**Product**
A small pneumatic two-jaw parallel gripper for builders of compact assembly cells. They pick light parts from outside or from inside, in places where larger grippers collide with the fixtures.

**Performance**
- 3 mm stroke per jaw; jaws stay centred
- 22 N per jaw at 6 bar, opening and closing, at the finger screw
- Payload 0.2 kg
- Each jaw at rest on its stop bears, at the finger screw, 40 N along the jaw or 75 N sideways or outward
- End positions repeat within 0.1 mm
- Three cycles a second, with no throttle valves in the hoses

**Surroundings**
- Filtered air, 2 to 8 bar; 5 to 60 °C
- Clean, dry cells; regreasing at service is acceptable

**Limits**
- 50 mm wide, 36 mm deep, 55 mm high, without fittings
- 180 g

**Must fit**
- Robot plate: two M3 screws from below, 33 mm apart, tightened to at most 1.2 N m, with ZBH-5 centring sleeves (5 h7 x 2.4 mm)
- Hoses: M5 fittings with a 4 mm stud and a flat seal
- Customers' fingers: a post 10 mm wide and 5 mm thick, with an M3 screw and, 5 mm below it, a 2.5 mm dowel, both across the 5 mm; posts 19 mm apart when open
- Round 4 mm magnetic cylinder switches (SME-10, SMT-10), one for each end position, without brackets

**Business**
- 6,000 a year
- Making cost €40
- We make pneumatic components. We have no metal injection moulding, and money for large tools is tight at this volume.
- One person assembles and adjusts each gripper at a bench.

---

**Twenty-two newtons, both ways**

The grip sets the bore, and friction makes it hard. The finger screw stands well above any guide that fits under it, so the jaw tilts and drags. I plan on little more than half of the frictionless force reaching the finger, after about 10 N of seal drag.

A 12 mm bore gives 113 mm² x 0.6 N/mm² = 68 N at 6 bar. With the linkage below, the 58 N left after the seals would give 45 N per jaw without friction, so I expect 23 to 28 N. A 10 mm bore has 47 N; the same sum ends at 15 to 18 N. So it is 12 mm. At 2 bar the piston has 23 N, which still beats the seals.

**Where the cylinder lies**

The obvious layout stands the piston upright under the jaws, with a wedge on its rod. It fits in 55 mm. But a 5 mm rod takes (5/12)² = 17 % of the area on one side, which brings 23 N down to 18 N in one direction. It also needs a rod seal and an end cap.

I lay the cylinder across the gripper instead, along its depth, and split the housing through the middle. Each half holds one seamless cup. One piston with two heads runs in both, so the areas are equal, no seal crosses the seam and there is no cap. Each side needs 11.1 mm of cup, 0.6 mm for a restrictor and 4.3 mm of M5 thread: 16 mm, or 32 mm in all.

The halves can then be identical. That decides the housing's process: one die-casting die serves 12,000 shells a year, where milling would have to cut every switch slot and pocket from solid. Hexagon pockets, 5.45 mm across flats at the mouth, take either an M2.5 screw head or a nut, so the same shell works front and rear. Zinc reproduces this detail well, and 180 g allows its weight. The die draws along the cylinder; seam, base, cup, seats and ports are machined.

**From piston to jaws**

A rocker carries the motion upwards. Its toe stands in a slot through the piston, 11.1 mm below the pivot, and two teeth stand 8.6 mm above it. Each tooth runs in an inclined slot under one jaw. The slots mirror each other, so the jaws move oppositely and stay centred.

The slots lie at 40° to the piston's axis. Each jaw then gets 68 x 11.1/8.6 / 2 / tan 40° = 52 N before any losses; 45° would give 44 N. At 30° it would be 76 N, but the rocker would swing 18° each way instead of 12.3°, and the skew between tooth and slot would nearly double. At 40° the piston travels 4.9 mm, play included.

In mid-stroke at 8 bar a tooth presses with 91 N on about 3 mm of slot. Flanks crowned to 3 mm radius give 0.418 x √(91 x 210,000 / (3 x 3)), about 610 MPa, and more at the ends of the swing, so both faces must be hard. The rocker is investment-cast 42CrMo4 with only its teeth hardened. The jaws are stainless steel 420, hardened throughout. Metal injection moulding would suit them, but we don't have it, so they are investment cast too, with slots and guide tracks machined.

The pivot is a bought 3 mm hardened pin in half-round seats between the shells. It carries 90 + 117 = 207 N at 8 bar, about 21 MPa on the zinc.

**Piston, seals and air**

The piston is moulded PA6, with lands and grooves turned so that no flash crosses a seal. At 11.85 mm it has room to swell. Each head carries a 9 x 1.5 mm nitrile O-ring, of 60 Shore A for low drag. The rocker enters through the cup walls at the seam, so the first 2.3 mm of each cup is relieved to 12.8 mm, with a 30° lead-in. At full stroke the inner seal groove is still 0.4 mm inside the full bore.

A stamped steel disc with a 0.6 mm hole, staked into each cup's floor, replaces the throttle valve. Choked exhaust through it caps the piston near 0.4 m/s. Three cycles a second leave 0.17 s per stroke. At 150 mm/s the travel takes 0.03 s of that; valve, filling and venting times have yet to be added. A 6 x 2 mm magnet staked into the piston works the switches, which lie in a slot on each side of the cylinder. There is no cable or hose inside; air reaches each cup straight through its port.

**Free jaws without slop**

A miniature ball rail for each jaw would run more easily, but would take a large share of €40. I use two bought 3 x 30 mm hardened pins as rods, lying partly in the shells and partly in the jaws. An open jaw is carried on 11.6 mm of rod.

Casting and grinding tolerances can't hold the play I want, so it is adjusted. Three cross screws flex the channel walls until 0.01 to 0.02 mm remains; a 0.2 mm gap in the bridge lets the walls move. These screws are set by feel, because preload would brake the jaws.

A 2 mm hardened pin across the channel stops each jaw at both ends. The jaw's gap is 5 mm wide, which leaves 3 mm of stroke. Because the jaws stop first, the piston stays 0.3 mm off its floors, and air pressure takes up the linkage play at each end.

**Holding it to the robot**

An M3 thread in the zinc would wear with repeated mounting, so each lug closes round a turned stainless bush. Its collar lies on a rib in the shells and its foot stays 0.1 mm clear of the plate, so the screw pulls the housing down rather than the bush. At 1.2 N m the pull is about 2,000 N, and on 15 mm² of rib that is 130 MPa. That is a high standing load for zinc, which creeps even if the torque is respected.

**Closing the sandwich**

One person can build it up in one half of the housing. The rear shell lies seam up and takes dowels, bushes and one rod. The piston goes in, with magnet and rings fitted; its seal holds it while the rocker's toe enters. The rocker swings down until its pin is seated. The jaws slide onto their teeth, then come stop pins, second rod and front shell. Four block screws get 0.3 N m and threadlocker. The cross screws are tightened until the jaws drag, eased until they run free, and lacquered. For service the same screws open the whole gripper.

**Against the brief**

- Stroke: met, 3.0 mm per jaw. Centring: to be tested; the rocker's side play alone allows 0.04 mm each way.
- Grip of 22 N: to be tested. I expect 23 to 28 N with good grease, but 20 to 25 N if friction reaches 0.12, and 13 to 16 N if the grease is lost. Fingers 20 mm longer bring even a greased gripper to 18 to 23 N. If the test falls short, the slots must go to about 35°, for 63 N before losses, and the cups, piston and rocker's window must be lengthened for 5.8 mm of piston travel.
- Payload 0.2 kg: to be tested, as it depends on that grip. At 22 N and a friction of 0.15, the fingers hold 2 x 0.15 x 22 = 6.6 N against 2 N of weight. At 2 bar the same sums leave 5 to 6 N of grip, which holds only 1.5 to 1.8 N: missed. There the fingers must hold the part by its shape, or the buyer must agree to a higher minimum pressure, which is still to be asked.
- Jaw loads: to be tested. 75 N sideways puts 75 x 13.3 / 5.5 = 181 N up or down on each rod, with the 75 N across one of them as well. The jaw sees about 100 MPa between its tracks, counting only the 10 mm under the post. Wall flex is the open question, and must be worked out before release.
- Repeatability, three cycles a second, 2 to 8 bar and 5 to 60 °C: to be tested.
- Size: met, 42 x 32 x 49.1 mm of 50 x 36 x 55 mm.
- Mass: met, 154 g of 180 g.
- Plate, fittings, fingers and post spacing: met in size. Whether the zinc ribs keep the mounting screws tight over time at 60 °C is to be tested; if they don't, the bushes need wider collars. Switches fit their slots; switching points are to be tested.
- Bench assembly: the order suits one person, but setting the cross screws takes skill and is to be tried out.
- €40: not costed, which must be done before the die is ordered. The shared die, bought pins and plain guide serve it.

The grip is lost when the air is vented, so a part of up to 0.2 kg can drop on a hand or fly off a moving robot. The instructions therefore call for a piloted non-return valve on each port, with a hand vent on the gripper's side of it, and for a 5/2 valve with two coils, which keeps its position when the power fails. Before anyone reaches in, they have the robot stopped, the part supported, the supply shut off and vented, and both hand vents held open until no more air comes out. Whether the valves hold a part with the supply cut off is to be tested before release.

The channel has no wiper, which suits clean cells only, as the brief has them. Tooth wear stays open. At the ends of the swing each tooth is skewed by about 0.7° and, until it has run in, bears on its end at an estimated 1,750 MPa, which is still to be tested. If the faces pit, the teeth must be crowned along their length too.

design.py (build123d, millimetres) builds the pieces and their assembly, and ends with product, the parts list, where each made piece names the folder of its shop programs. Its other words: bodies: what moves as one, the first standing still; joins: how the copies of a body hold; joints: a tree, each at 0 in the pose drawn; stops: copies that meet at the end of a range; followers: pushed along until they touch; order: each copy with the way it comes from, and how far; show: about six seconds of the product at work; stands: false if it is held, hung or bolted down; mounted: what a wall, door or bench holds; set: formed after fitting; pushed: stays until it is moved on; yearly: how many are made in a year; spec: the ratings, loads, sizes and flows of such a product; turn: leaves its place by turning; drives: what moves each axis; tools: tool points with their payload; tolerances: datums, sizes and fits that matter, by piece.

FILE: design.py
"""Pneumatic parallel gripper, size 12: a cross piston rocks a lever whose two teeth drive the jaws through inclined slots."""
from functools import cache
from math import asin, cos, degrees, pi, radians, sin, sqrt, tan

from build123d import *


# Die casting: widths and heights are given at the seam and fall away with the draft
DRAFT = 1
POCKET_DRAFT = 3
STOCK = 0.3  # on the seam and the base, milled off
EDGE_R = 0.3

# Cylinder block and neck
BLOCK_W, BLOCK_D, BLOCK_H = 25.8, 28, 20.1
BLOCK_CHAMFER = 2.1
NECK_D, NECK_R = 14, 0.8
AXIS_Z = 8.9
BOSS_D, BOSS_H, BOSS_DRAFT, BOSS_R = 12.2, 2, 3, 0.35
BELLY_R, SOLE_X, SOLE_ANGLE, SOLE_R = 8, 7, 60, 0.5

# Foot flange and mounting lugs
FOOT_W, FOOT_D, FOOT_H = 42, 16, 1.8
LUG_D, LUG_H, LUG_R, LUG_SWEEP, LUG_BLEND = 9.2, 6.8, 3.8, 3, 0.9
MOUNT_PITCH, MOUNT_D = 33, 5.3

# The shells close round a steel bush in each lug. Its collar lies on their rib, so the mounting screw draws the base onto the robot's plate
BUSH_D, BUSH_H, BUSH_GRIP, BUSH_CHAMFER = 7, 5.8, 0.02, 0.15
BUSH_LIFT = 0.1  # its foot stays clear of the plate
WAIST_D, WAIST_AF, WAIST_H = 5.2, 4.2, 2  # its flats take the screw's torque
RIB_Z, RIB_H, RIB_GAP, COLLAR_TOP = 2.6, 1.8, 4.3, 6  # the shells' rib in the waist, and the room over it
WAIST_Z = RIB_Z + RIB_H - WAIST_H - BUSH_LIFT
BUSH_THREAD, BUSH_PITCH = 3, 0.5  # M3 (ISO 261), for a screw from below
SLEEVE_D, SLEEVE_DEPTH = 5, 1.2  # H8 for a centring sleeve ZBH-5, 5 h7 x 2.4; its floor is 1.3 over the base

# Slots for round 4 mm cylinder switches (SME-10, SMT-10); 4.2 is clear at the seam, after draft and paint
SENSOR_X, SENSOR_D, SENSOR_MOUTH, SENSOR_LIP_X = 10.1, 4.6, 3.6, 11.6
SENSOR_DRAFT = 0.6

# Guide head
HEAD_W, HEAD_D, HEAD_Z0, HEAD_Z1 = 39.2, 18.6, 21.8, 34.3
HEAD_R = 1.1
SLOPE_Z, BRIDGE_D = 28.6, 8.4
BRIDGE_W, BRIDGE_Z0, BRIDGE_Z1 = 10.1, 34.5, 35.5
BRIDGE_GAP = 0.2  # lets the cross screws draw the walls onto the guide
CHANNEL_W, CHANNEL_Z, CHANNEL_DRAFT = 6, 22.5, 7

# M2.5 screws and nuts: one hexagon pocket takes either
SCREW_D, SCREW_HOLE = 2.5, 2.7
SCREW_HEAD_D, SCREW_HEAD_H, SCREW_RIM_H, SCREW_DOME_R = 5, 2.1, 1.2, 4  # ISO 7045
RECESS_D, RECESS_W, RECESS_DEPTH = 3.2, 0.6, 1.5
NUT_AF, NUT_H = 5, 2  # ISO 4032, in the rear shell
HEX_AF, BLOCK_HEX_DEPTH, CROSS_HEX_DEPTH = 5.45, 2.7, 2.5
CROSS_PITCH, CROSS_Z = 14.1, 25.3
BLOCK_PITCH_X, BLOCK_PITCH_Z = 18, 11
BLOCK_SCREW_L, CROSS_SCREW_L = 25, 16  # each passes through its nut and ends inside the pocket

# Air port, M5 x 0.8 (ISO 261): tapped right through, which leaves 4.3 of full thread for a fitting's stud of 4
PORT_D, PORT_PITCH, PORT_DRILL, PORT_CHAMFER = 5, 0.8, 4.2, 5.2

# Fixed flow restriction: a pierced disc, staked into the floor of each cup
RESTRICTOR_D, RESTRICTOR_T, ORIFICE_D = 6.4, 0.3, 0.6
DISC_SEAT_D, DISC_SEAT_DEPTH, DISC_LIP_D = 6.5, 0.6, 5.7
PUNCH_D, PUNCH_W = 7.6, 0.6  # the ring punch's mark

# Cylinder cup, rocker pocket and dowels
BORE_D, BORE_DEPTH = 12, 11.1
RELIEF_D, RELIEF_DEPTH, LEAD_ANGLE = 12.8, 2.3, 30  # the seals pass the rocker's window untouched
BORE_START = RELIEF_DEPTH + (RELIEF_D - BORE_D) / 2 / tan(radians(LEAD_ANGLE))
POCKET_W, POCKET_DEPTH, POCKET_Z0, POCKET_Z1, POCKET_R = 18.4, 3.5, 17, 29.2, 0.5
WINDOW_W, WINDOW_DEPTH = 6.8, 2.45
THRUST_GAP, THRUST_H, THRUST_Z = 18.08, 3, 20.2  # two pads keep the rocker, and so the jaws, centred
DOWEL_D, DOWEL_L, DOWEL_PITCH, DOWEL_Z, DOWEL_DEPTH = 2, 8, 11.6, 14.9, 4.6
LEAD_IN = 0.3

# Guide rods, pivot pin and the two pins that end the jaws' stroke
ROD_D, ROD_L, ROD_Y, ROD_Z = 3, 30, 2.75, 31.7
ROD_SEAT_D = 3.02  # the m6 rod lies on the seat's floor, free of its edges
PIVOT_D, PIVOT_L, PIVOT_Z = 3, 22, 19.9
SEAT_END_R, SEAT_END = 1.25, 1.05  # a seat's round end, and how far it runs past its pin
STOP_D, STOP_L, STOP_X, STOP_Z = 2, 10, 13.7, 28.4
STOP_HOLE_D, STOP_DEPTH = 2.05, 5.2

# Piston; the jaws' stops hold it 0.3 off each floor, with the seal grooves still 0.4 inside the full bore
PISTON_L = 16.7
PISTON_D = 11.85  # leaves room for the polyamide to swell
PISTON_HEAD_L, PISTON_LAND, PISTON_CHAMFER = 4, 0.75, 0.3
ORING_BORE, ORING_CORD = 9, 1.5  # ISO 3601-1 class B, in NBR of 60 Shore A for low drag
GROOVE_D, GROOVE_W = 9.5, 1.75  # the ring stays squeezed all round when the piston lies on its lands
GROOVE_Y = PISTON_L / 2 - PISTON_LAND - GROOVE_W / 2
YOKE_W, YOKE_H, YOKE_R, YOKE_SLOT_W, YOKE_SLOT_L = 9.6, 5, 0.5, 6.5, 4.85
MAGNET_D, MAGNET_H, CUP_D, CUP_DEPTH = 6, 2, 6.2, 2.8
STAKE_D, STAKE_DEPTH, STAKE_LIP_D = 8, 0.3, 5.4  # the cup's rim is hot-staked over the magnet

# Rocker
LOWER_ARM, UPPER_ARM = 11.1, 8.6
ROCKER_W, ROCKER_T, ROCKER_R, END_STOCK = 18, 4.8, 1, 0.4
BAR_BELOW, BAR_ABOVE = 2.4, 3.2  # from the pivot; the middle cross screw passes over the bar
TOWER_W, TOWER_H, TOWER_TIP_T = 5, 9.4, 1.9
LEG_W, LEG_T, LEG_ROOT, LEG_RAMP = 6, 2.1, 1.5, 2
TOE_T, TOE_L, TOE_R = 4.6, 1.4, 5  # crowned flanks
PIVOT_HOLE_D = 3.03  # reamed: a running fit on the bought pin

# A tooth on each tower runs along the jaw's slot; its crowned flanks bear on a line as the rocker leans
TOOTH_X = (ROCKER_W - TOWER_W) / 2
TOOTH_T, TOOTH_NECK_T, TOOTH_ROOT, CROWN_R, ROOT_R = 2.5, 2.1, 5.8, 3, 1

JAW_STROKE, JAW_GAP = 3, 19
JAW_T, JAW_TOP, JAW_R = 5, 49.1, 0.4
POST_W, POST_BLEND = 10, 2
POST_X = (JAW_GAP + POST_W) / 2
JAW_FOOT_TOP = 34
JAW_FOOT_X, JAW_FOOT_Z = JAW_STROKE + 0.1, 26.8
HEEL_Z, HEEL_CHAMFER = 23.2, 1.4
HEEL_X = 15  # the heel is cast thick and cut back to a lip
GAP_X, LIP_X, GAP_R = STOP_X - STOP_D / 2, STOP_X + STOP_D / 2 + JAW_STROKE, 0.5  # the stop pin meets these two walls
NOTCH_D, NOTCH_X = 2.8, CROSS_PITCH + JAW_STROKE + 0.2
FINGER_HOLE_D, FINGER_HOLE_Z = 3.2, 45  # clearance for M3 (ISO 273 fine)
FINGER_PIN_D, FINGER_PIN_Z = 2.5, 40  # H8 for an ISO 2338 dowel
FINGER_CHAMFER = 0.35
TRACK_D, TRACK_END = 3.04, 17.1  # plain guide on the rods; the cross screws set its play to 0.01 to 0.02, without preload
TRACK_RELIEF_D, TRACK_RELIEF_L = 3.3, 1.5  # run-out for the ball-ended tools
SLOT_W, SLOT_DEPTH, SLOT_ANGLE, SLOT_LEAD = 2.65, 2.8, 40, 0.5  # drive slot, angle from the piston's axis
SLOT_X = TOOTH_X + JAW_STROKE / 2

# The drive's travel from stop to stop, with the play that is left at the ends of the swing
TOOTH_PLAY, TOE_PLAY = 0.06, 0.12
TOOTH_TRAVEL = JAW_STROKE / tan(radians(SLOT_ANGLE)) + TOOTH_PLAY / sin(radians(SLOT_ANGLE))
SWING = degrees(asin(TOOTH_TRAVEL / 2 / UPPER_ARM))  # to each side of upright
PISTON_STROKE = TOOTH_TRAVEL * LOWER_ARM / UPPER_ARM + TOE_PLAY

CROSS_SCREWS = [(k * CROSS_PITCH, CROSS_Z) for k in (-1, 0, 1)]
BLOCK_SCREWS = [(i * BLOCK_PITCH_X / 2, AXIS_Z + k * BLOCK_PITCH_Z / 2) for k in (1, -1) for i in (-1, 1)]
DOWELS = [(i * DOWEL_PITCH / 2, DOWEL_Z) for i in (-1, 1)]
STOPS = [(i * STOP_X, STOP_Z) for i in (-1, 1)]
MOUNTS = [(i * MOUNT_PITCH / 2, 0) for i in (-1, 1)]
FINGER_HOLES = [(FINGER_HOLE_D, FINGER_HOLE_Z), (FINGER_PIN_D, FINGER_PIN_Z)]
BLOCK_SEAT, CROSS_SEAT = BLOCK_D / 2 - BLOCK_HEX_DEPTH, HEAD_D / 2 - CROSS_HEX_DEPTH
PORT_FACE, DISC_SEAT = BLOCK_D / 2 + BOSS_H, BORE_DEPTH + DISC_SEAT_DEPTH
SLOT_ALONG = (sin(radians(SLOT_ANGLE)), -cos(radians(SLOT_ANGLE)), 0)  # of the right jaw, outward
SLOT_ACROSS = (-SLOT_ALONG[1], SLOT_ALONG[0], 0)
SLOT_CORNER = (JAW_T - SLOT_W * SLOT_ACROSS[1]) / 2 / SLOT_ACROSS[0] - SLOT_LEAD  # along the slot, where its lead-in starts
BORE_AXIS = Axis((0, 0, AXIS_Z), (0, 1, 0))
UP = (Align.CENTER, Align.CENTER, Align.MIN)
DOWN = (Align.CENTER, Align.CENTER, Align.MAX)


def fall(depth, angle=DRAFT):
    """How far a drafted face falls away over a depth."""
    return depth * tan(radians(angle))


def outward(depth):
    """The plane at a depth from the seam, facing out of the shell; its sketches are in x and z."""
    return Plane.XZ.offset(depth)


def inward(depth):
    """The same plane, facing the seam."""
    return Plane((0, -depth, 0), x_dir=(-1, 0, 0), z_dir=(0, 1, 0))


def drafted(outline, plane, height, angle=DRAFT):
    """An outline raised from a plane, with sides that lean in by the angle."""
    with BuildPart() as prism:
        extrude(outline, amount=height)
        draft([f for f in prism.faces() if abs(f.normal_at().Z) < 0.5], Plane.XY, angle)
    return plane * prism.part


def ridges(part):
    """The sharp outside edges of a solid."""
    sharp = []
    for edge in part.edges():
        normals = [face.normal_at(edge @ 0.5) for face in part.faces() if edge in face.edges()]
        if len(normals) == 2 and edge.length > 0.1 and normals[0].get_angle(normals[1]) > 10 and not edge.is_interior:
            sharp.append(edge)
    return sharp


def from_seam(width, z0, z1, depth):
    """A drafted block that has these sizes at the seam, and carries the seam's stock."""
    with BuildSketch() as outline:
        with Locations((0, (z0 + z1) / 2)):
            Rectangle(width + 2 * fall(STOCK), z1 - z0 + 2 * fall(STOCK))
    return drafted(outline.sketch, outward(-STOCK), depth + STOCK)


def guide_head():
    walls = from_seam(HEAD_W, HEAD_Z0, HEAD_Z1, HEAD_D / 2)
    bridge = from_seam(BRIDGE_W, SLOPE_Z, BRIDGE_Z1, HEAD_D / 2)
    with BuildPart() as head:
        add([walls, bridge])
        uphill = Vector(0, (HEAD_D - BRIDGE_D) / 2, BRIDGE_Z1 - SLOPE_Z)
        split(bisect_by=Plane((0, -HEAD_D / 2, SLOPE_Z), z_dir=uphill.cross(Vector(1, 0, 0))))
        ends = [e for e in head.edges() if abs(e.center().X) > HEAD_W / 2 - 1 and e.center().Y < 0]
        fillet([e for e in ends if e.center().Z > HEAD_Z0 + 1], HEAD_R)
        fillet([e for e in ridges(head.part) if e.center().Y < 0], EDGE_R)
    return head.part


def cylinder_block():
    sole, over = -STOCK - fall(BLOCK_D / 2), BLOCK_D / 2 + 2
    barrel = from_seam(BLOCK_W, sole, BLOCK_H, over)
    flange = from_seam(FOOT_W + 4, sole, FOOT_H, over)
    lugs = from_seam(FOOT_W + 0.2, sole, LUG_H, LUG_D / 2)
    with BuildPart() as block:
        add([barrel, flange, lugs])
        # Lugs, rounded in plan and blended into block and flange
        uprights = [e for e in block.edges() if abs(e.center().Y + LUG_D / 2) < 0.01 and abs(e.tangent_at().Z) > 0.9]
        fillet([e for e in uprights if abs(e.center().X) > FOOT_W / 2 - 1], LUG_R)
        uprights = [e for e in block.edges() if abs(e.center().Y + LUG_D / 2) < 0.01 and abs(e.tangent_at().Z) > 0.9]
        fillet([e for e in uprights if abs(e.center().X) < BLOCK_W / 2 + 1], LUG_SWEEP)
        roots = [e for e in block.edges() if FOOT_H - 0.5 < e.center().Z < LUG_H - 1 and -over + 0.1 < e.center().Y < 0]
        fillet([e for e in roots if abs(e.center().X) < FOOT_W / 2 + 1], LUG_BLEND)
        # Outline in plan
        with BuildSketch(Plane.XY.offset(-2)):
            side = [(FOOT_W / 2 + fall(STOCK), STOCK), (FOOT_W / 2 - fall(FOOT_D / 2), -FOOT_D / 2), (BLOCK_W / 2 + 0.1, -BLOCK_D / 2)]
            Polygon(*[(-x, y) for x, y in side], *reversed(side), align=None)
        extrude(amount=BLOCK_H + 4, mode=Mode.INTERSECT)
        chamfer(block.edges().filter_by(Axis.X).group_by(Axis.Y)[0].sort_by(Axis.Z)[-1], BLOCK_CHAMFER)
        fillet([e for e in ridges(block.part) if e.center().Y < 0 and 0 < e.center().Z < BLOCK_H - fall(BLOCK_D / 3)], EDGE_R)
    return block.part


def belly_relief():
    """The gap between the two soles, round the belly of the cylinder."""
    run = 1 / tan(radians(SOLE_ANGLE))
    with BuildSketch() as relief:
        side = [(SOLE_X + 3 * run, -3), (SOLE_X - 5 * run, 5)]
        Polygon(*side, *[(-x, z) for x, z in reversed(side)], align=None)
        with Locations((0, AXIS_Z)):
            Circle(BELLY_R, mode=Mode.SUBTRACT)
        fillet(relief.vertices().group_by(Axis.Y)[-1], SOLE_R)
    return drafted(relief.sketch, inward(BLOCK_D / 2), BLOCK_D / 2 + 1)


def sensor_slots():
    r, mouth, out = SENSOR_D / 2, SENSOR_MOUTH / 2, BLOCK_W / 2 + 1
    with BuildSketch() as slot:
        with BuildLine(Location((0, AXIS_Z))):
            side = [(SENSOR_X, r), (SENSOR_LIP_X, r), (SENSOR_LIP_X, mouth), (out, mouth)]
            Polyline(*side, *[(x, -z) for x, z in reversed(side)])
            ThreePointArc((SENSOR_X, -r), (SENSOR_X - r, 0), (SENSOR_X, r))
        make_face()
    blade = drafted(slot.sketch, inward(BLOCK_D / 2), BLOCK_D / 2 + 1, SENSOR_DRAFT)
    return [blade, blade.mirror(Plane.YZ)]


def hex_pockets(places, face, seat):
    with BuildSketch() as hexagon:
        RegularPolygon(HEX_AF / 2, 6, major_radius=False)
    steel = drafted(hexagon.sketch, inward(face), face - seat, POCKET_DRAFT)
    return [Pos(x, 0, z) * steel for x, z in places]


@cache
def shell_skin():
    """The outside of a shell as the die forms it, with stock on seam and base."""
    bodies = [guide_head(), cylinder_block(), from_seam(BLOCK_W, BLOCK_H - 1, HEAD_Z0 + 1, NECK_D / 2)]
    recesses = [belly_relief(), *sensor_slots(), *hex_pockets(BLOCK_SCREWS, BLOCK_D / 2, BLOCK_SEAT), *hex_pockets(CROSS_SCREWS, HEAD_D / 2, CROSS_SEAT)]
    with BuildPart() as skin:
        add(bodies)
        fillet([e for e in skin.edges().filter_by(Axis.X) if abs(e.center().Y + NECK_D / 2) < 0.01], NECK_R)
        # Port boss
        with Locations(outward(BLOCK_D / 2) * Pos(0, AXIS_Z)):
            Cone(BOSS_D / 2, BOSS_D / 2 - fall(BOSS_H, BOSS_DRAFT), BOSS_H, align=UP)
        rim, root = skin.edges().filter_by(lambda e: e.is_closed).sort_by(Axis.Y)[:2]
        fillet([rim, root], BOSS_R)
        add(recesses, mode=Mode.SUBTRACT)
    return skin.part


def pocket(width, z0, z1, depth):
    """A pocket that has these sizes at its floor and widens to the seam."""
    with BuildSketch() as floor:
        with Locations((0, (z0 + z1) / 2)):
            RectangleRounded(width, z1 - z0, POCKET_R)
    steel = drafted(floor.sketch, inward(depth), depth + 1, -POCKET_DRAFT)
    return fillet(steel.edges().group_by(Axis.Y)[0], EDGE_R)


@cache
def shell_hollows():
    """What the die's core leaves open from the seam: jaw channel, rocker pocket, window and half of each mounting hole."""
    pockets = [pocket(POCKET_W, POCKET_Z0, POCKET_Z1, POCKET_DEPTH), pocket(WINDOW_W, AXIS_Z + BORE_D / 4, PIVOT_Z, WINDOW_DEPTH)]
    with BuildSketch() as roots:
        with Locations([(side * (THRUST_GAP / 2 - STOCK + 1), THRUST_Z) for side in (-1, 1)]):
            Rectangle(2, THRUST_H)
    pads = [drafted(root, inward(POCKET_DEPTH), POCKET_DEPTH + 1, POCKET_DRAFT / 2) for root in roots.faces()]
    wall = CHANNEL_W / 2
    with BuildPart() as hollows:
        with BuildSketch(Plane.YZ) as channel:
            Polygon((1, CHANNEL_Z - fall(1, CHANNEL_DRAFT)), (1, BRIDGE_Z0 + fall(1, POCKET_DRAFT)),
                    (-wall, BRIDGE_Z0 - fall(wall, POCKET_DRAFT)), (-wall, CHANNEL_Z + fall(wall, CHANNEL_DRAFT)), align=None)
            fillet(channel.vertices().sort_by_distance((-wall, CHANNEL_Z, 0))[0], EDGE_R)
        extrude(amount=HEAD_W / 2 + 1, both=True)
        add(pockets)
        add(pads, mode=Mode.SUBTRACT)
        with BuildSketch(Plane.XY.offset(-1)):
            with Locations(MOUNTS):
                Circle(MOUNT_D / 2)
                Rectangle(MOUNT_D, 1, align=(Align.CENTER, Align.MIN))
        extrude(amount=LUG_H + 2)
        # The flat of each rib, with stock on both faces
        with Locations([(x, -RIB_GAP / 2, RIB_Z + RIB_H / 2) for x, _ in MOUNTS]):
            Box(MOUNT_D, 1, RIB_H + 2 * STOCK, align=(Align.CENTER, Align.MAX, Align.CENTER), mode=Mode.SUBTRACT)
    return hollows.part


@cache
def shell_blank():
    """The shell as machined, before the restrictor goes in."""
    skin, hollows = shell_skin(), shell_hollows()
    with BuildPart() as shell:
        add(skin)
        add(hollows, mode=Mode.SUBTRACT)
        # Milled seam, base, bridge and thrust pads
        split(bisect_by=Plane.XZ)
        split(bisect_by=Plane.XY)
        with Locations((0, 0, BRIDGE_Z0)):
            Box(2 * BRIDGE_W, BRIDGE_GAP, 4, mode=Mode.SUBTRACT)
        with Locations((0, 0, THRUST_Z)):
            Box(THRUST_GAP, 2 * POCKET_DEPTH, THRUST_H + 0.2, mode=Mode.SUBTRACT)
        # Port, the restrictor's seat, and the cylinder cup with its lead-in
        with BuildSketch(Plane.XY.offset(AXIS_Z)):
            Polygon((0, 0), (0, -PORT_FACE), (PORT_CHAMFER / 2, -PORT_FACE), (PORT_D / 2, -PORT_FACE + (PORT_CHAMFER - PORT_D) / 2),
                    (PORT_D / 2, -DISC_SEAT), (DISC_SEAT_D / 2, -DISC_SEAT), (DISC_SEAT_D / 2, -BORE_DEPTH), (BORE_D / 2, -BORE_DEPTH),
                    (BORE_D / 2, -BORE_START), (RELIEF_D / 2, -RELIEF_DEPTH), (RELIEF_D / 2, 0), align=None)
        revolve(axis=BORE_AXIS, mode=Mode.SUBTRACT)
        # Holes for screws, dowels and stop pins
        with Locations(Plane.XZ):
            with Locations(BLOCK_SCREWS + CROSS_SCREWS):
                Cylinder(SCREW_HOLE / 2, PORT_FACE, align=UP, mode=Mode.SUBTRACT)
        for places, d, face, depth in ((DOWELS, DOWEL_D, 0, DOWEL_DEPTH), (STOPS, STOP_HOLE_D, CHANNEL_W / 2, STOP_DEPTH)):
            with Locations([outward(face) * Pos(place) for place in places]):
                Cylinder(d / 2, depth - face, align=UP, mode=Mode.SUBTRACT)
                Cone(d / 2 + LEAD_IN, d / 2, LEAD_IN, align=UP, mode=Mode.SUBTRACT)
        # Blind half-round seats for guide rod and pivot pin
        for d, length, y, z in ((ROD_SEAT_D, ROD_L, -ROD_Y, ROD_Z), (PIVOT_D, PIVOT_L, 0, PIVOT_Z)):
            with BuildSketch(Plane.XY.offset(z)) as seat:
                with Locations((0, y)):
                    Rectangle(length + 2 * SEAT_END, d / 2, align=(Align.CENTER, Align.MAX))
                fillet(seat.vertices().group_by(Axis.Y)[0], SEAT_END_R - 0.01)
            revolve(axis=Axis((0, y, z), (1, 0, 0)), mode=Mode.SUBTRACT)
        # Seats for the bushes, under and over the rib
        for low, high in ((0, RIB_Z), (RIB_Z + RIB_H, COLLAR_TOP)):
            with BuildSketch(Plane.XY.offset(low)):
                with Locations(MOUNTS):
                    Circle((BUSH_D - BUSH_GRIP) / 2)
            extrude(amount=high - low, mode=Mode.SUBTRACT)
    return shell.part


def make_shell():
    """Half of the housing; the seam is y = 0 and the port looks along -y. One die makes front and rear."""
    blank, lip = shell_blank(), DISC_SEAT_DEPTH - RESTRICTOR_T
    with BuildPart() as shell:
        add(blank)
        # A ring punch drives the seat's rim in over the restrictor
        with BuildSketch(Plane.XY.offset(AXIS_Z)):
            with Locations((PUNCH_D / 2, -BORE_DEPTH)):
                Polygon((-PUNCH_W / 2, 0), (0, -lip), (PUNCH_W / 2, 0), align=None)
        revolve(axis=BORE_AXIS, mode=Mode.SUBTRACT)
        with BuildSketch(outward(BORE_DEPTH) * Pos(0, AXIS_Z)):
            Circle(DISC_SEAT_D / 2)
            Circle(DISC_LIP_D / 2, mode=Mode.SUBTRACT)
        extrude(amount=lip)
    return shell.part


def make_restrictor():
    with BuildPart() as disc:
        with BuildSketch():
            Circle(RESTRICTOR_D / 2)
            Circle(ORIFICE_D / 2, mode=Mode.SUBTRACT)
        extrude(amount=RESTRICTOR_T)
    return disc.part


def make_mounting_bush():
    """A threaded spool that stands on z = 0, with the centring sleeve's seat below and a countersunk mouth above."""
    with BuildPart() as bush:
        Cylinder(BUSH_D / 2, BUSH_H, align=UP)
        with BuildSketch(Plane.XY.offset(WAIST_Z)):
            Circle(BUSH_D)
            Circle(WAIST_D / 2, mode=Mode.SUBTRACT)
            with GridLocations(0, WAIST_AF + 1, 1, 2):
                Rectangle(BUSH_D, 1)
        extrude(amount=WAIST_H, mode=Mode.SUBTRACT)
        with Locations((0, 0, BUSH_H)):
            CounterSinkHole(BUSH_THREAD / 2, WAIST_D / 2, counter_sink_angle=90)
        Cylinder(SLEEVE_D / 2, SLEEVE_DEPTH, align=UP, mode=Mode.SUBTRACT)
        rims = bush.edges().filter_by(GeomType.CIRCLE)
        chamfer([e for e in rims if e.radius > BUSH_D / 2 - 0.1 or e.arc_center.Z < 0.1], BUSH_CHAMFER)
    return bush.part


def jaw_casting(track_stock=0):
    """The right jaw as cast: x = 0 in the middle of the post, z = 0 under the foot."""
    toe, heel, back = JAW_FOOT_X - POST_X, HEEL_X - POST_X, POST_W / 2
    top, instep, sole = JAW_TOP - JAW_FOOT_Z, JAW_FOOT_TOP - JAW_FOOT_Z, HEEL_Z - JAW_FOOT_Z
    with BuildPart() as jaw:
        with BuildSketch(Plane.XZ) as outline:
            Polygon((toe, 0), (heel, 0), (heel, sole), (back - HEEL_CHAMFER, sole), (back, sole + HEEL_CHAMFER),
                    (back, top), (-back, top), (-back, instep), (toe, instep), align=None)
            fillet(outline.vertices().sort_by_distance((-back, instep, 0))[0], POST_BLEND)
        extrude(amount=JAW_T / 2, both=True)
        fillet([e for e in ridges(jaw.part) if e.center().Z > ROD_Z - JAW_FOOT_Z and e.center().X > toe + JAW_R], JAW_R)
        # Mouths of the finger holes, on both flanks
        for d, z in FINGER_HOLES:
            with Locations([Plane((0, side * JAW_T / 2, z - JAW_FOOT_Z), z_dir=(0, -side, 0)) for side in (-1, 1)]):
                Cone(d / 2 + FINGER_CHAMFER, d / 2 - FINGER_CHAMFER, 2 * FINGER_CHAMFER, align=UP, mode=Mode.SUBTRACT)
        # Blind tracks for the guide rods, each with its run-out
        with Locations(Plane.YZ.offset(TRACK_END - POST_X)):
            with Locations([(side * ROD_Y, ROD_Z - JAW_FOOT_Z) for side in (-1, 1)]):
                Cylinder(TRACK_D / 2 - track_stock, TRACK_END, align=DOWN, mode=Mode.SUBTRACT)
                Cylinder(TRACK_RELIEF_D / 2, TRACK_RELIEF_L, align=UP, mode=Mode.SUBTRACT)
    return jaw.part


def make_right_jaw():
    casting = jaw_casting()
    with BuildPart() as jaw:
        add(casting)
        # Finger holes, and the notch that takes the outer cross screw when the jaw closes
        with BuildSketch(Plane.XZ):
            for d, z in FINGER_HOLES:
                with Locations((0, z - JAW_FOOT_Z)):
                    Circle(d / 2)
            with Locations((NOTCH_X - POST_X, CROSS_Z - JAW_FOOT_Z)):
                Circle(NOTCH_D / 2)
        extrude(amount=JAW_T, both=True, mode=Mode.SUBTRACT)
        # The gap that the stop pin runs in
        with BuildSketch(Plane.XZ):
            with Locations((GAP_X - POST_X, SLOT_DEPTH)):
                RectangleRounded(LIP_X - GAP_X, POST_W, GAP_R, align=(Align.MIN, Align.MAX))
        extrude(amount=JAW_T, both=True, mode=Mode.SUBTRACT)
        # Inclined drive slot, with a lead-in at each mouth
        with BuildSketch(Plane((SLOT_X - POST_X, 0, 0), x_dir=SLOT_ALONG, z_dir=(0, 0, 1))):
            w = SLOT_W / 2
            flank = [(JAW_T, w), (-SLOT_CORNER, w), (-SLOT_CORNER - 1, w + 1), (-JAW_T, w + 1)]
            Polygon(*flank, *[(-u, -v) for u, v in flank], align=None)
        extrude(amount=SLOT_DEPTH, mode=Mode.SUBTRACT)
    return jaw.part


def make_left_jaw():
    right = make_right_jaw()
    with BuildPart() as jaw:
        add(right)
        mirror(about=Plane.YZ, mode=Mode.REPLACE)
    return jaw.part


def piston_moulding(d):
    """Two cupped heads of diameter d on a slotted yoke, along y."""
    outer, inner, cup = PISTON_L / 2, PISTON_L / 2 - PISTON_HEAD_L, CUP_D / 2
    with BuildSketch() as frame:
        Rectangle(YOKE_W, 2 * inner + 0.6)
    with BuildSketch() as slot:
        RectangleRounded(YOKE_SLOT_W, YOKE_SLOT_L, EDGE_R)
    yoke = drafted(frame.sketch, Plane.XY, YOKE_H / 2)
    window = drafted(slot.sketch, Plane.XY, YOKE_H / 2, -DRAFT / 2)
    with BuildPart() as piston:
        with BuildSketch(Plane.YZ):
            Polygon((inner, 0), (inner + fall(d), -d), (outer, -d), (outer, d), (inner + fall(d), d), align=None)
        extrude(amount=d, both=True)
        with Locations(Plane.ZX.offset(outer)):
            Cylinder(d / 2, outer, align=DOWN, mode=Mode.INTERSECT)
            # Cup
            Cylinder(cup, CUP_DEPTH, align=DOWN, mode=Mode.SUBTRACT)
            Cone(cup, cup + LEAD_IN, 2 * LEAD_IN, align=DOWN, mode=Mode.SUBTRACT)
        fillet(piston.edges().filter_by_position(Axis.Y, outer - CUP_DEPTH - 0.01, outer - CUP_DEPTH + 0.01).filter_by(GeomType.CIRCLE), EDGE_R)
        mirror(about=Plane.XZ)
        add([yoke, yoke.mirror(Plane.XY)])
        roots = piston.edges().filter_by(GeomType.LINE).filter_by(lambda e: abs(abs(e.center().Y) - inner) < 0.2)
        fillet([e for e in roots if 1 < abs(e.center().Z) < YOKE_H], YOKE_R)
        add([window, window.mirror(Plane.XY)], mode=Mode.SUBTRACT)
        # Lead-in for the rocker's toe
        chamfer([e for e in piston.edges() if abs(abs(e.center().Z) - YOKE_H / 2) < 0.01 and e.center().length < YOKE_W / 2 and abs(e.center().Y) < YOKE_SLOT_L / 2 + 0.1], LEAD_IN)
    return piston.part


def piston_blank():
    """The piston as turned, before the magnet goes in."""
    moulding = piston_moulding(PISTON_D)
    with BuildPart() as piston:
        add(moulding)
        # Seal grooves and the lead-in of each head
        with BuildSketch():
            with Locations((GROOVE_D / 2, GROOVE_Y)):
                Rectangle(GROOVE_W, GROOVE_W, align=(Align.MIN, Align.CENTER))
            r, end, c = PISTON_D / 2, PISTON_L / 2, PISTON_CHAMFER
            Polygon((r - 2 * c, end + c), (r + c, end - 2 * c), (r + c, end + c), align=None)
            mirror(about=Plane.XZ)
        revolve(axis=Axis.Y, mode=Mode.SUBTRACT)
    return piston.part


def make_piston():
    blank = piston_blank()
    with BuildPart() as piston:
        add(blank)
        # The rear cup's rim, staked down and in over the magnet
        with BuildSketch(Plane.ZX.offset(PISTON_L / 2)):
            Circle(STAKE_D / 2)
        extrude(amount=-STAKE_DEPTH, mode=Mode.SUBTRACT)
        with BuildSketch(Plane.ZX.offset(PISTON_L / 2 - STAKE_DEPTH)):
            Circle(STAKE_D / 2)
            Circle(STAKE_LIP_D / 2, mode=Mode.SUBTRACT)
        extrude(amount=MAGNET_H + STAKE_DEPTH - CUP_DEPTH)
    return piston.part


def rocker_outline():
    """The T, with stock on the gated end of the bar."""
    w, leg, tower, end = ROCKER_W / 2, LEG_W / 2, ROCKER_W / 2 - TOWER_W, -LOWER_ARM - TOE_L
    right, left = ([(leg, end), (leg, -BAR_BELOW), (out, -BAR_BELOW), (out, TOWER_H), (tower, TOWER_H), (tower, BAR_ABOVE)] for out in (w + END_STOCK, w))
    with BuildSketch() as outline:
        Polygon(*right, *[(-x, z) for x, z in reversed(left)], align=None)
        fillet([v for v in outline.vertices() if abs(v.X) < w - 1 and abs(v.Y) < TOWER_H - 1], ROCKER_R)
        levels = outline.vertices().group_by(Axis.Y)
        fillet(levels[0] + levels[-1] + [v for v in outline.vertices() if abs(v.X) > w - 1 and v.Y < 0], EDGE_R)
    return outline.sketch


@cache
def rocker_casting():
    """The rocker as cast, about its pivot: tapered towers, a waisted leg and a crowned toe."""
    r, waist = ROCKER_T / 2, LEG_T / 2
    rim = TOE_T / 2 - TOE_R + sqrt(TOE_R ** 2 - TOE_L ** 2)
    low, high = -LOWER_ARM - TOE_L, -LOWER_ARM + TOE_L
    outline = rocker_outline()
    with BuildPart() as rocker:
        with BuildSketch(Plane.YZ) as side:
            with BuildLine():
                Polyline((rim, high), (waist, high + LEG_RAMP), (waist, -LEG_ROOT - LEG_RAMP), (r, -LEG_ROOT), (r, BAR_ABOVE), (TOWER_TIP_T / 2, TOWER_H), (0, TOWER_H))
                ThreePointArc((rim, high), (TOE_T / 2, -LOWER_ARM), (rim, low))
                Line((rim, low), (0, low))
                mirror(about=Plane.YZ)
            make_face()
            fillet([v for v in side.vertices() if abs(abs(v.X) - waist) < 0.01], LEG_RAMP)
        extrude(amount=ROCKER_W, both=True)
        with BuildSketch(Plane.XZ):
            add(outline)
        extrude(amount=ROCKER_T, both=True, mode=Mode.INTERSECT)
    return rocker.part


def tooth_flanks():
    """What is milled off the right tower, on both sides of its tooth."""
    neck, out, rise = TOOTH_NECK_T / 2, TOWER_W, sqrt(CROWN_R ** 2 - (CROWN_R - (TOOTH_T - TOOTH_NECK_T) / 2) ** 2)
    low, high = UPPER_ARM - rise, UPPER_ARM + rise
    with BuildPart() as flanks:
        with BuildSketch(Plane((TOOTH_X, 0, 0), x_dir=SLOT_ACROSS, z_dir=SLOT_ALONG)) as flank:
            with BuildLine():
                Polyline((neck, low), (neck, TOOTH_ROOT), (out, TOOTH_ROOT), (out, high), (neck, high))
                ThreePointArc((neck, high), (TOOTH_T / 2, UPPER_ARM), (neck, low))
            make_face()
            fillet(flank.vertices().sort_by_distance((neck, TOOTH_ROOT, 0))[0], ROOT_R)
            mirror(about=Plane.YZ)
        extrude(amount=TOWER_W, both=True)
    return flanks.part


def make_rocker():
    casting, flanks = rocker_casting(), tooth_flanks()
    with BuildPart() as rocker:
        add(casting)
        add([flanks, flanks.mirror(Plane.YZ)], mode=Mode.SUBTRACT)
        # Faced end and pivot bore
        Box(ROCKER_W, 2 * ROCKER_T, 4 * LOWER_ARM, mode=Mode.INTERSECT)
        with Locations(Plane.YZ.offset(ROCKER_W / 2)):
            CounterSinkHole(PIVOT_HOLE_D / 2, PIVOT_D / 2 + LEAD_IN, counter_sink_angle=90)
    return rocker.part


def make_pin(d, length):
    """A parallel pin, from z = 0 to its length."""
    with BuildPart() as pin:
        Cylinder(d / 2, length, align=UP)
        chamfer(pin.edges().filter_by(GeomType.CIRCLE), d / 10)
    return pin.part


def make_screw(length):
    """ISO 7045 pan head with its cross recess."""
    r, shank, floor = SCREW_HEAD_D / 2, SCREW_D / 2, SCREW_HEAD_H - RECESS_DEPTH
    with BuildPart() as screw:
        with BuildSketch(Plane.XZ):
            with BuildLine():
                Polyline((0, SCREW_HEAD_H), (0, -length), (shank - LEAD_IN, -length), (shank, LEAD_IN - length), (shank, 0), (r, 0), (r, SCREW_RIM_H))
                RadiusArc((r, SCREW_RIM_H), (0, SCREW_HEAD_H), -SCREW_DOME_R)
            make_face()
        revolve(axis=Axis.Z)
        for plane in (Plane.XZ, Plane.YZ):
            with BuildSketch(plane):
                Polygon((-RECESS_W, floor), (RECESS_W, floor), (RECESS_D / 2, SCREW_HEAD_H), (-RECESS_D / 2, SCREW_HEAD_H), align=None)
            extrude(amount=RECESS_W / 2, both=True, mode=Mode.SUBTRACT)
        with Locations((0, 0, floor)):
            Cone(RECESS_W / 2, RECESS_D / 4, RECESS_DEPTH, align=UP, mode=Mode.SUBTRACT)
    return screw.part


def make_nut():
    with BuildPart() as nut:
        Cylinder(NUT_AF / 2 + 0.5, NUT_H, align=UP)
        chamfer(nut.edges().filter_by(GeomType.CIRCLE), 0.45)
        with BuildSketch():
            RegularPolygon(NUT_AF / 2, 6, major_radius=False)
            Circle(SCREW_D / 2, mode=Mode.SUBTRACT)
        extrude(amount=NUT_H, mode=Mode.INTERSECT)
    return nut.part


def make_o_ring():
    with BuildPart() as ring:
        Torus((GROOVE_D + ORING_CORD) / 2, ORING_CORD / 2)
    return ring.part


def make_magnet():
    with BuildPart() as magnet:
        Cylinder(MAGNET_D / 2, MAGNET_H, align=UP)
        chamfer(magnet.edges().filter_by(GeomType.CIRCLE), 0.2)
    return magnet.part


# With the jaws open the piston stands at the front, and the rocker's towers lean back
PISTON_AT = Location((0, -PISTON_STROKE / 2, AXIS_Z))
ROCKER_AT = Location((0, 0, PIVOT_Z), (-SWING, 0, 0))
FRONT, REAR, ALONG_X = Rot(90, 0, 0), Rot(-90, 0, 0), Rot(0, 90, 0)

if __name__ == "__main__":
    shell, nut, o_ring = make_shell(), make_nut(), make_o_ring()
    restrictor, bush = make_restrictor(), make_mounting_bush()
    rod, dowel, stop_pin = make_pin(ROD_D, ROD_L), make_pin(DOWEL_D, DOWEL_L), make_pin(STOP_D, STOP_L)
    block_screw, cross_screw = make_screw(BLOCK_SCREW_L), make_screw(CROSS_SCREW_L)
    assembly = Compound(children=[
        Location() * shell,  # Shell-1
        Rot(0, 0, 180) * shell,  # Shell-2
        *[Pos(0, 0, AXIS_Z) * side * Pos(0, 0, DISC_SEAT - RESTRICTOR_T) * restrictor for side in (FRONT, REAR)],  # Restrictor
        *[Pos(x, y, BUSH_LIFT) * bush for x, y in MOUNTS],  # Mounting bush
        Pos(POST_X, 0, JAW_FOOT_Z) * make_right_jaw(),  # Right jaw-1
        Pos(-POST_X, 0, JAW_FOOT_Z) * make_left_jaw(),  # Left jaw-1
        PISTON_AT * make_piston(),  # Piston-1
        *[PISTON_AT * Pos(0, side * GROOVE_Y, 0) * FRONT * o_ring for side in (-1, 1)],  # O-ring
        PISTON_AT * Pos(0, PISTON_L / 2 - CUP_DEPTH, 0) * REAR * make_magnet(),  # Magnet-1
        ROCKER_AT * make_rocker(),  # Rocker-1
        Pos(-PIVOT_L / 2, 0, PIVOT_Z) * ALONG_X * make_pin(PIVOT_D, PIVOT_L),  # Pivot pin-1
        *[Pos(-ROD_L / 2, side * ROD_Y, ROD_Z) * ALONG_X * rod for side in (-1, 1)],  # Guide rod
        *[Pos(x, DOWEL_L / 2, z) * FRONT * dowel for x, z in DOWELS],  # Dowel
        *[Pos(x, STOP_L / 2, z) * FRONT * stop_pin for x, z in STOPS],  # Stop pin
        *[Pos(x, -BLOCK_SEAT, z) * FRONT * block_screw for x, z in BLOCK_SCREWS],  # Block screw
        *[Pos(x, -CROSS_SEAT, z) * FRONT * cross_screw for x, z in CROSS_SCREWS],  # Cross screw
        *[Pos(x, BLOCK_SEAT, z) * REAR * nut for x, z in BLOCK_SCREWS],  # Nut
        *[Pos(x, CROSS_SEAT, z) * REAR * nut for x, z in CROSS_SCREWS],  # Nut
    ])

JAW_PULL, JAW_MOMENT = 40, 1000  # static ratings of a jaw, N and N mm
JAW_PUSH = round(JAW_MOMENT / (FINGER_HOLE_Z - ROD_Z))
STOP_PLAY = 0.05  # a stop pin yields up to this far in its drilled holes
ROCKER_FLOAT = degrees(STOP_PLAY / tan(radians(SLOT_ANGLE)) / UPPER_ARM)
TOE_AT = [*(ROCKER_AT * Pos(0, 0, -LOWER_ARM)).position]
THRUST_PER_BAR = pi * BORE_D ** 2 / 4 / 10

product = {
    "name": "Pneumatic parallel gripper, size 12",
    "yearly": 6000,
    "pieces": {
        "Shell": {"folder": "shell", "material": "zinc", "finish": "#b4b5b8 paint", "set": True,
                  "threads": [{"male": False, "d": PORT_D, "pitch": PORT_PITCH, "from": [0, -PORT_FACE, AXIS_Z], "to": [0, -DISC_SEAT, AXIS_Z]}]},
        "Restrictor": {"folder": "restrictor", "material": "stainless steel 304", "finish": "steel"},
        "Mounting bush": {"folder": "mounting_bush", "material": "stainless steel 303", "finish": "#7d7671 steel",
                          "threads": [{"male": False, "d": BUSH_THREAD, "pitch": BUSH_PITCH, "from": [0, 0, SLEEVE_DEPTH], "to": [0, 0, BUSH_H]}]},
        "Right jaw": {"folder": "right_jaw", "material": "stainless steel 420", "finish": "#7d7671 steel"},
        "Left jaw": {"folder": "left_jaw", "material": "stainless steel 420", "finish": "#7d7671 steel"},
        "Piston": {"folder": "piston", "material": "PA6", "finish": "#e8e2d0 plastic", "set": True},
        "Rocker": {"folder": "rocker", "material": "alloy steel 42CrMo4", "finish": "steel"},
        "O-ring": {"bought": f"ORING {ORING_BORE}x{ORING_CORD}", "material": "rubber NBR"},
        "Magnet": {"bought": f"MAGNET {MAGNET_D}x{MAGNET_H}"},
        "Pivot pin": {"bought": f"hardened dowel pin ISO 8734 {PIVOT_D}x{PIVOT_L}", "material": "bearing steel 100Cr6", "finish": "steel"},
        "Guide rod": {"bought": f"hardened dowel pin ISO 8734 {ROD_D}x{ROD_L}", "material": "bearing steel 100Cr6", "finish": "steel"},
        "Stop pin": {"bought": f"hardened dowel pin ISO 8734 {STOP_D}x{STOP_L}", "material": "bearing steel 100Cr6", "finish": "steel"},
        "Dowel": {"bought": f"ISO2338 {DOWEL_D}x{DOWEL_L}"},
        "Block screw": {"bought": f"ISO7045 M2.5x{BLOCK_SCREW_L}"},
        "Cross screw": {"bought": f"ISO7045 M2.5x{CROSS_SCREW_L}"},
        "Nut": {"bought": "ISO4032 M2.5"},
    },
    "bodies": {
        "housing": ["Shell-1", "Shell-2"],
        "piston": ["Piston-1", "O-ring-1", "O-ring-2", "Magnet-1"],
        "rocker": ["Rocker-1"],
        "right jaw": ["Right jaw-1"],
        "left jaw": ["Left jaw-1"],
    },
    # Threadlocker and lacquer on the screws, and grease on seals, toe, teeth and rods, are not listed
    "joins": [["Piston-1", "Magnet-1", "stake"], *[[f"Shell-{k}", f"Restrictor-{k}", "stake"] for k in (1, 2)]],
    "joints": [
        {"name": "piston", "type": "slide", "on": "housing", "moves": "piston", "at": [0, 0, AXIS_Z], "axis": [0, 1, 0], "range": [0, PISTON_STROKE]},
        {"name": "rocker", "type": "hinge", "on": "housing", "moves": "rocker", "at": [0, 0, PIVOT_Z], "axis": [1, 0, 0], "range": [-ROCKER_FLOAT, 2 * SWING + ROCKER_FLOAT]},
        {"name": "right jaw", "type": "slide", "on": "housing", "moves": "right jaw", "at": [POST_X, 0, ROD_Z], "axis": [-1, 0, 0], "range": [-STOP_PLAY, JAW_STROKE + STOP_PLAY]},
        {"name": "left jaw", "type": "slide", "on": "housing", "moves": "left jaw", "at": [-POST_X, 0, ROD_Z], "axis": [1, 0, 0], "range": [-STOP_PLAY, JAW_STROKE + STOP_PLAY]},
    ],
    "followers": [
        {"joint": "rocker", "between": ["Rocker-1", "Piston-1"], "pushed": True},
        {"joint": "right jaw", "between": ["Right jaw-1", "Rocker-1"], "pushed": True},
        {"joint": "left jaw", "between": ["Left jaw-1", "Rocker-1"], "pushed": True},
    ],
    "stops": [{"joint": joint, "at": end, "between": pair} for end in (-STOP_PLAY, JAW_STROKE + STOP_PLAY)
              for joint, pair in (("left jaw", ["Left jaw-1", "Stop pin-1"]), ("right jaw", ["Right jaw-1", "Stop pin-2"]))],
    # Supply: filtered air at 2 to 8 bar through a 5/2 valve; the front port closes the jaws and the rear port opens them.
    # At 6 bar the piston gives 68 N and each jaw 52 N less friction. Greased (0.1, with 10 N of seal drag), a jaw grips with 23 to 28 N
    # at its finger hole and 18 to 23 N on a finger 20 mm longer, both ways; at a friction of 0.12 it has 20 to 25 N at the hole.
    "drives": [{"joint": "piston", "by": ["Shell-1", "Piston-1"], "rated": round(6 * THRUST_PER_BAR), "peak": round(8 * THRUST_PER_BAR), "speed": 150}],
    "tools": [{"on": "Right jaw-1", "at": [JAW_GAP / 2, 0, FINGER_HOLE_Z], "payload_kg": 0.2}],
    "order": [
        {"group": "piston", "steps": [
            {"put": ["Piston-1"]},
            {"put": ["Magnet-1"], "from": [0, 1, 0], "travel": 8},
            {"put": ["O-ring-1"], "from": [0, -1, 0], "travel": 8},
            {"put": ["O-ring-2"], "from": [0, 1, 0], "travel": 8}]},
        {"group": "rocker", "steps": [{"put": ["Rocker-1"]}, {"put": ["Pivot pin-1"], "from": [1, 0, 0], "travel": 25}]},
        *[{"group": name, "steps": [{"put": [f"Shell-{k}"]}, {"put": [f"Restrictor-{k}"], "from": [0, way, 0], "travel": 15}]}
          for name, k, way in (("front shell", 1, 1), ("rear shell", 2, -1))],
        # The rear shell lies seam up; every piece lies or stands in a greased seat, and stays where it is put
        {"put": ["@rear shell"]},
        {"put": ["Dowel-1", "Dowel-2", "Guide rod-2", "Mounting bush-1", "Mounting bush-2"], "from": [0, -1, 0], "travel": 12},
        {"put": ["@piston"], "from": [0, -1, 0], "travel": 20},
        # The toe slides into the piston, whose seal holds it, and the rocker swings down until its pin lies in the seats
        {"put": ["@rocker"], "turn": {"at": TOE_AT, "axis": [1, 0, 0], "angle": SWING + 2}, "from": [0, 0, 1], "travel": 32},
        {"put": ["Right jaw-1"], "from": list(SLOT_ALONG), "travel": 25},
        {"put": ["Left jaw-1"], "from": [-SLOT_ALONG[0], SLOT_ALONG[1], 0], "travel": 25},
        {"put": ["Stop pin-1", "Stop pin-2", "Guide rod-1"], "from": [0, -1, 0], "travel": 12},
        {"put": ["@front shell"], "from": [0, -1, 0], "travel": 20},
        {"put": [f"Nut-{k}" for k in range(1, 8)], "from": [0, 1, 0], "travel": 12},
        # The block screws take 0.3 N m and threadlocker; the cross screws flex the walls until the jaws drag, are eased until they run free, and are lacquered
        {"put": [f"Block screw-{k}" for k in range(1, 5)], "from": [0, -1, 0], "travel": 32},
        {"put": [f"Cross screw-{k}" for k in range(1, 4)], "from": [0, -1, 0], "travel": 28},
    ],
    "show": [
        {"move": {"piston": PISTON_STROKE}, "seconds": 1.5},
        {"move": {"piston": 0}, "seconds": 1.5},
        {"move": {"piston": PISTON_STROKE}, "seconds": 1.5},
        {"move": {"piston": 0}, "seconds": 1.5},
    ],
    "tolerances": {"Shell": {"features": [{"at": [0, -ROD_Y, ROD_Z], "d": ROD_SEAT_D, "size": [-0.01, 0.02]}]}},
    "stands": False,
    "mounted": ["Shell-1", "Shell-2"],
    "spec": {
        "grams": 154,
        "size": [FOOT_W, 2 * PORT_FACE, JAW_TOP],
        "mates": [["Shell-1", "M5"], ["Shell-2", "M5"], ["Mounting bush-1", "M3"], ["Mounting bush-2", "M3"]],
        "work": [{"drive": "piston", "by": "fluid", "out": jaw, "travel": JAW_STROKE, "newtons": 22, "rated": round(6 * THRUST_PER_BAR)} for jaw in ("right jaw", "left jaw")],
        "loads": [{"in": "Shell-1", "bar": 8}, {"in": "Shell-2", "bar": 8},
                  *[{"on": jaw, "newtons": force, "way": way, "at": [side * POST_X, 0, FINGER_HOLE_Z]}
                    for jaw, side in (("Right jaw-1", 1), ("Left jaw-1", -1))
                    for force, way in ((JAW_PULL, [0, 0, 1]), (JAW_PUSH, [0, 1, 0]), (JAW_PUSH, [side, 0, 0]))]],
        "flows": [{"of": "air", "bar": 8, "in": [0, side * (PORT_FACE - 1), AXIS_Z], "out": [0, side * (BORE_DEPTH - 0.2), AXIS_Z], "bore": ORIFICE_D} for side in (-1, 1)],
    },
}
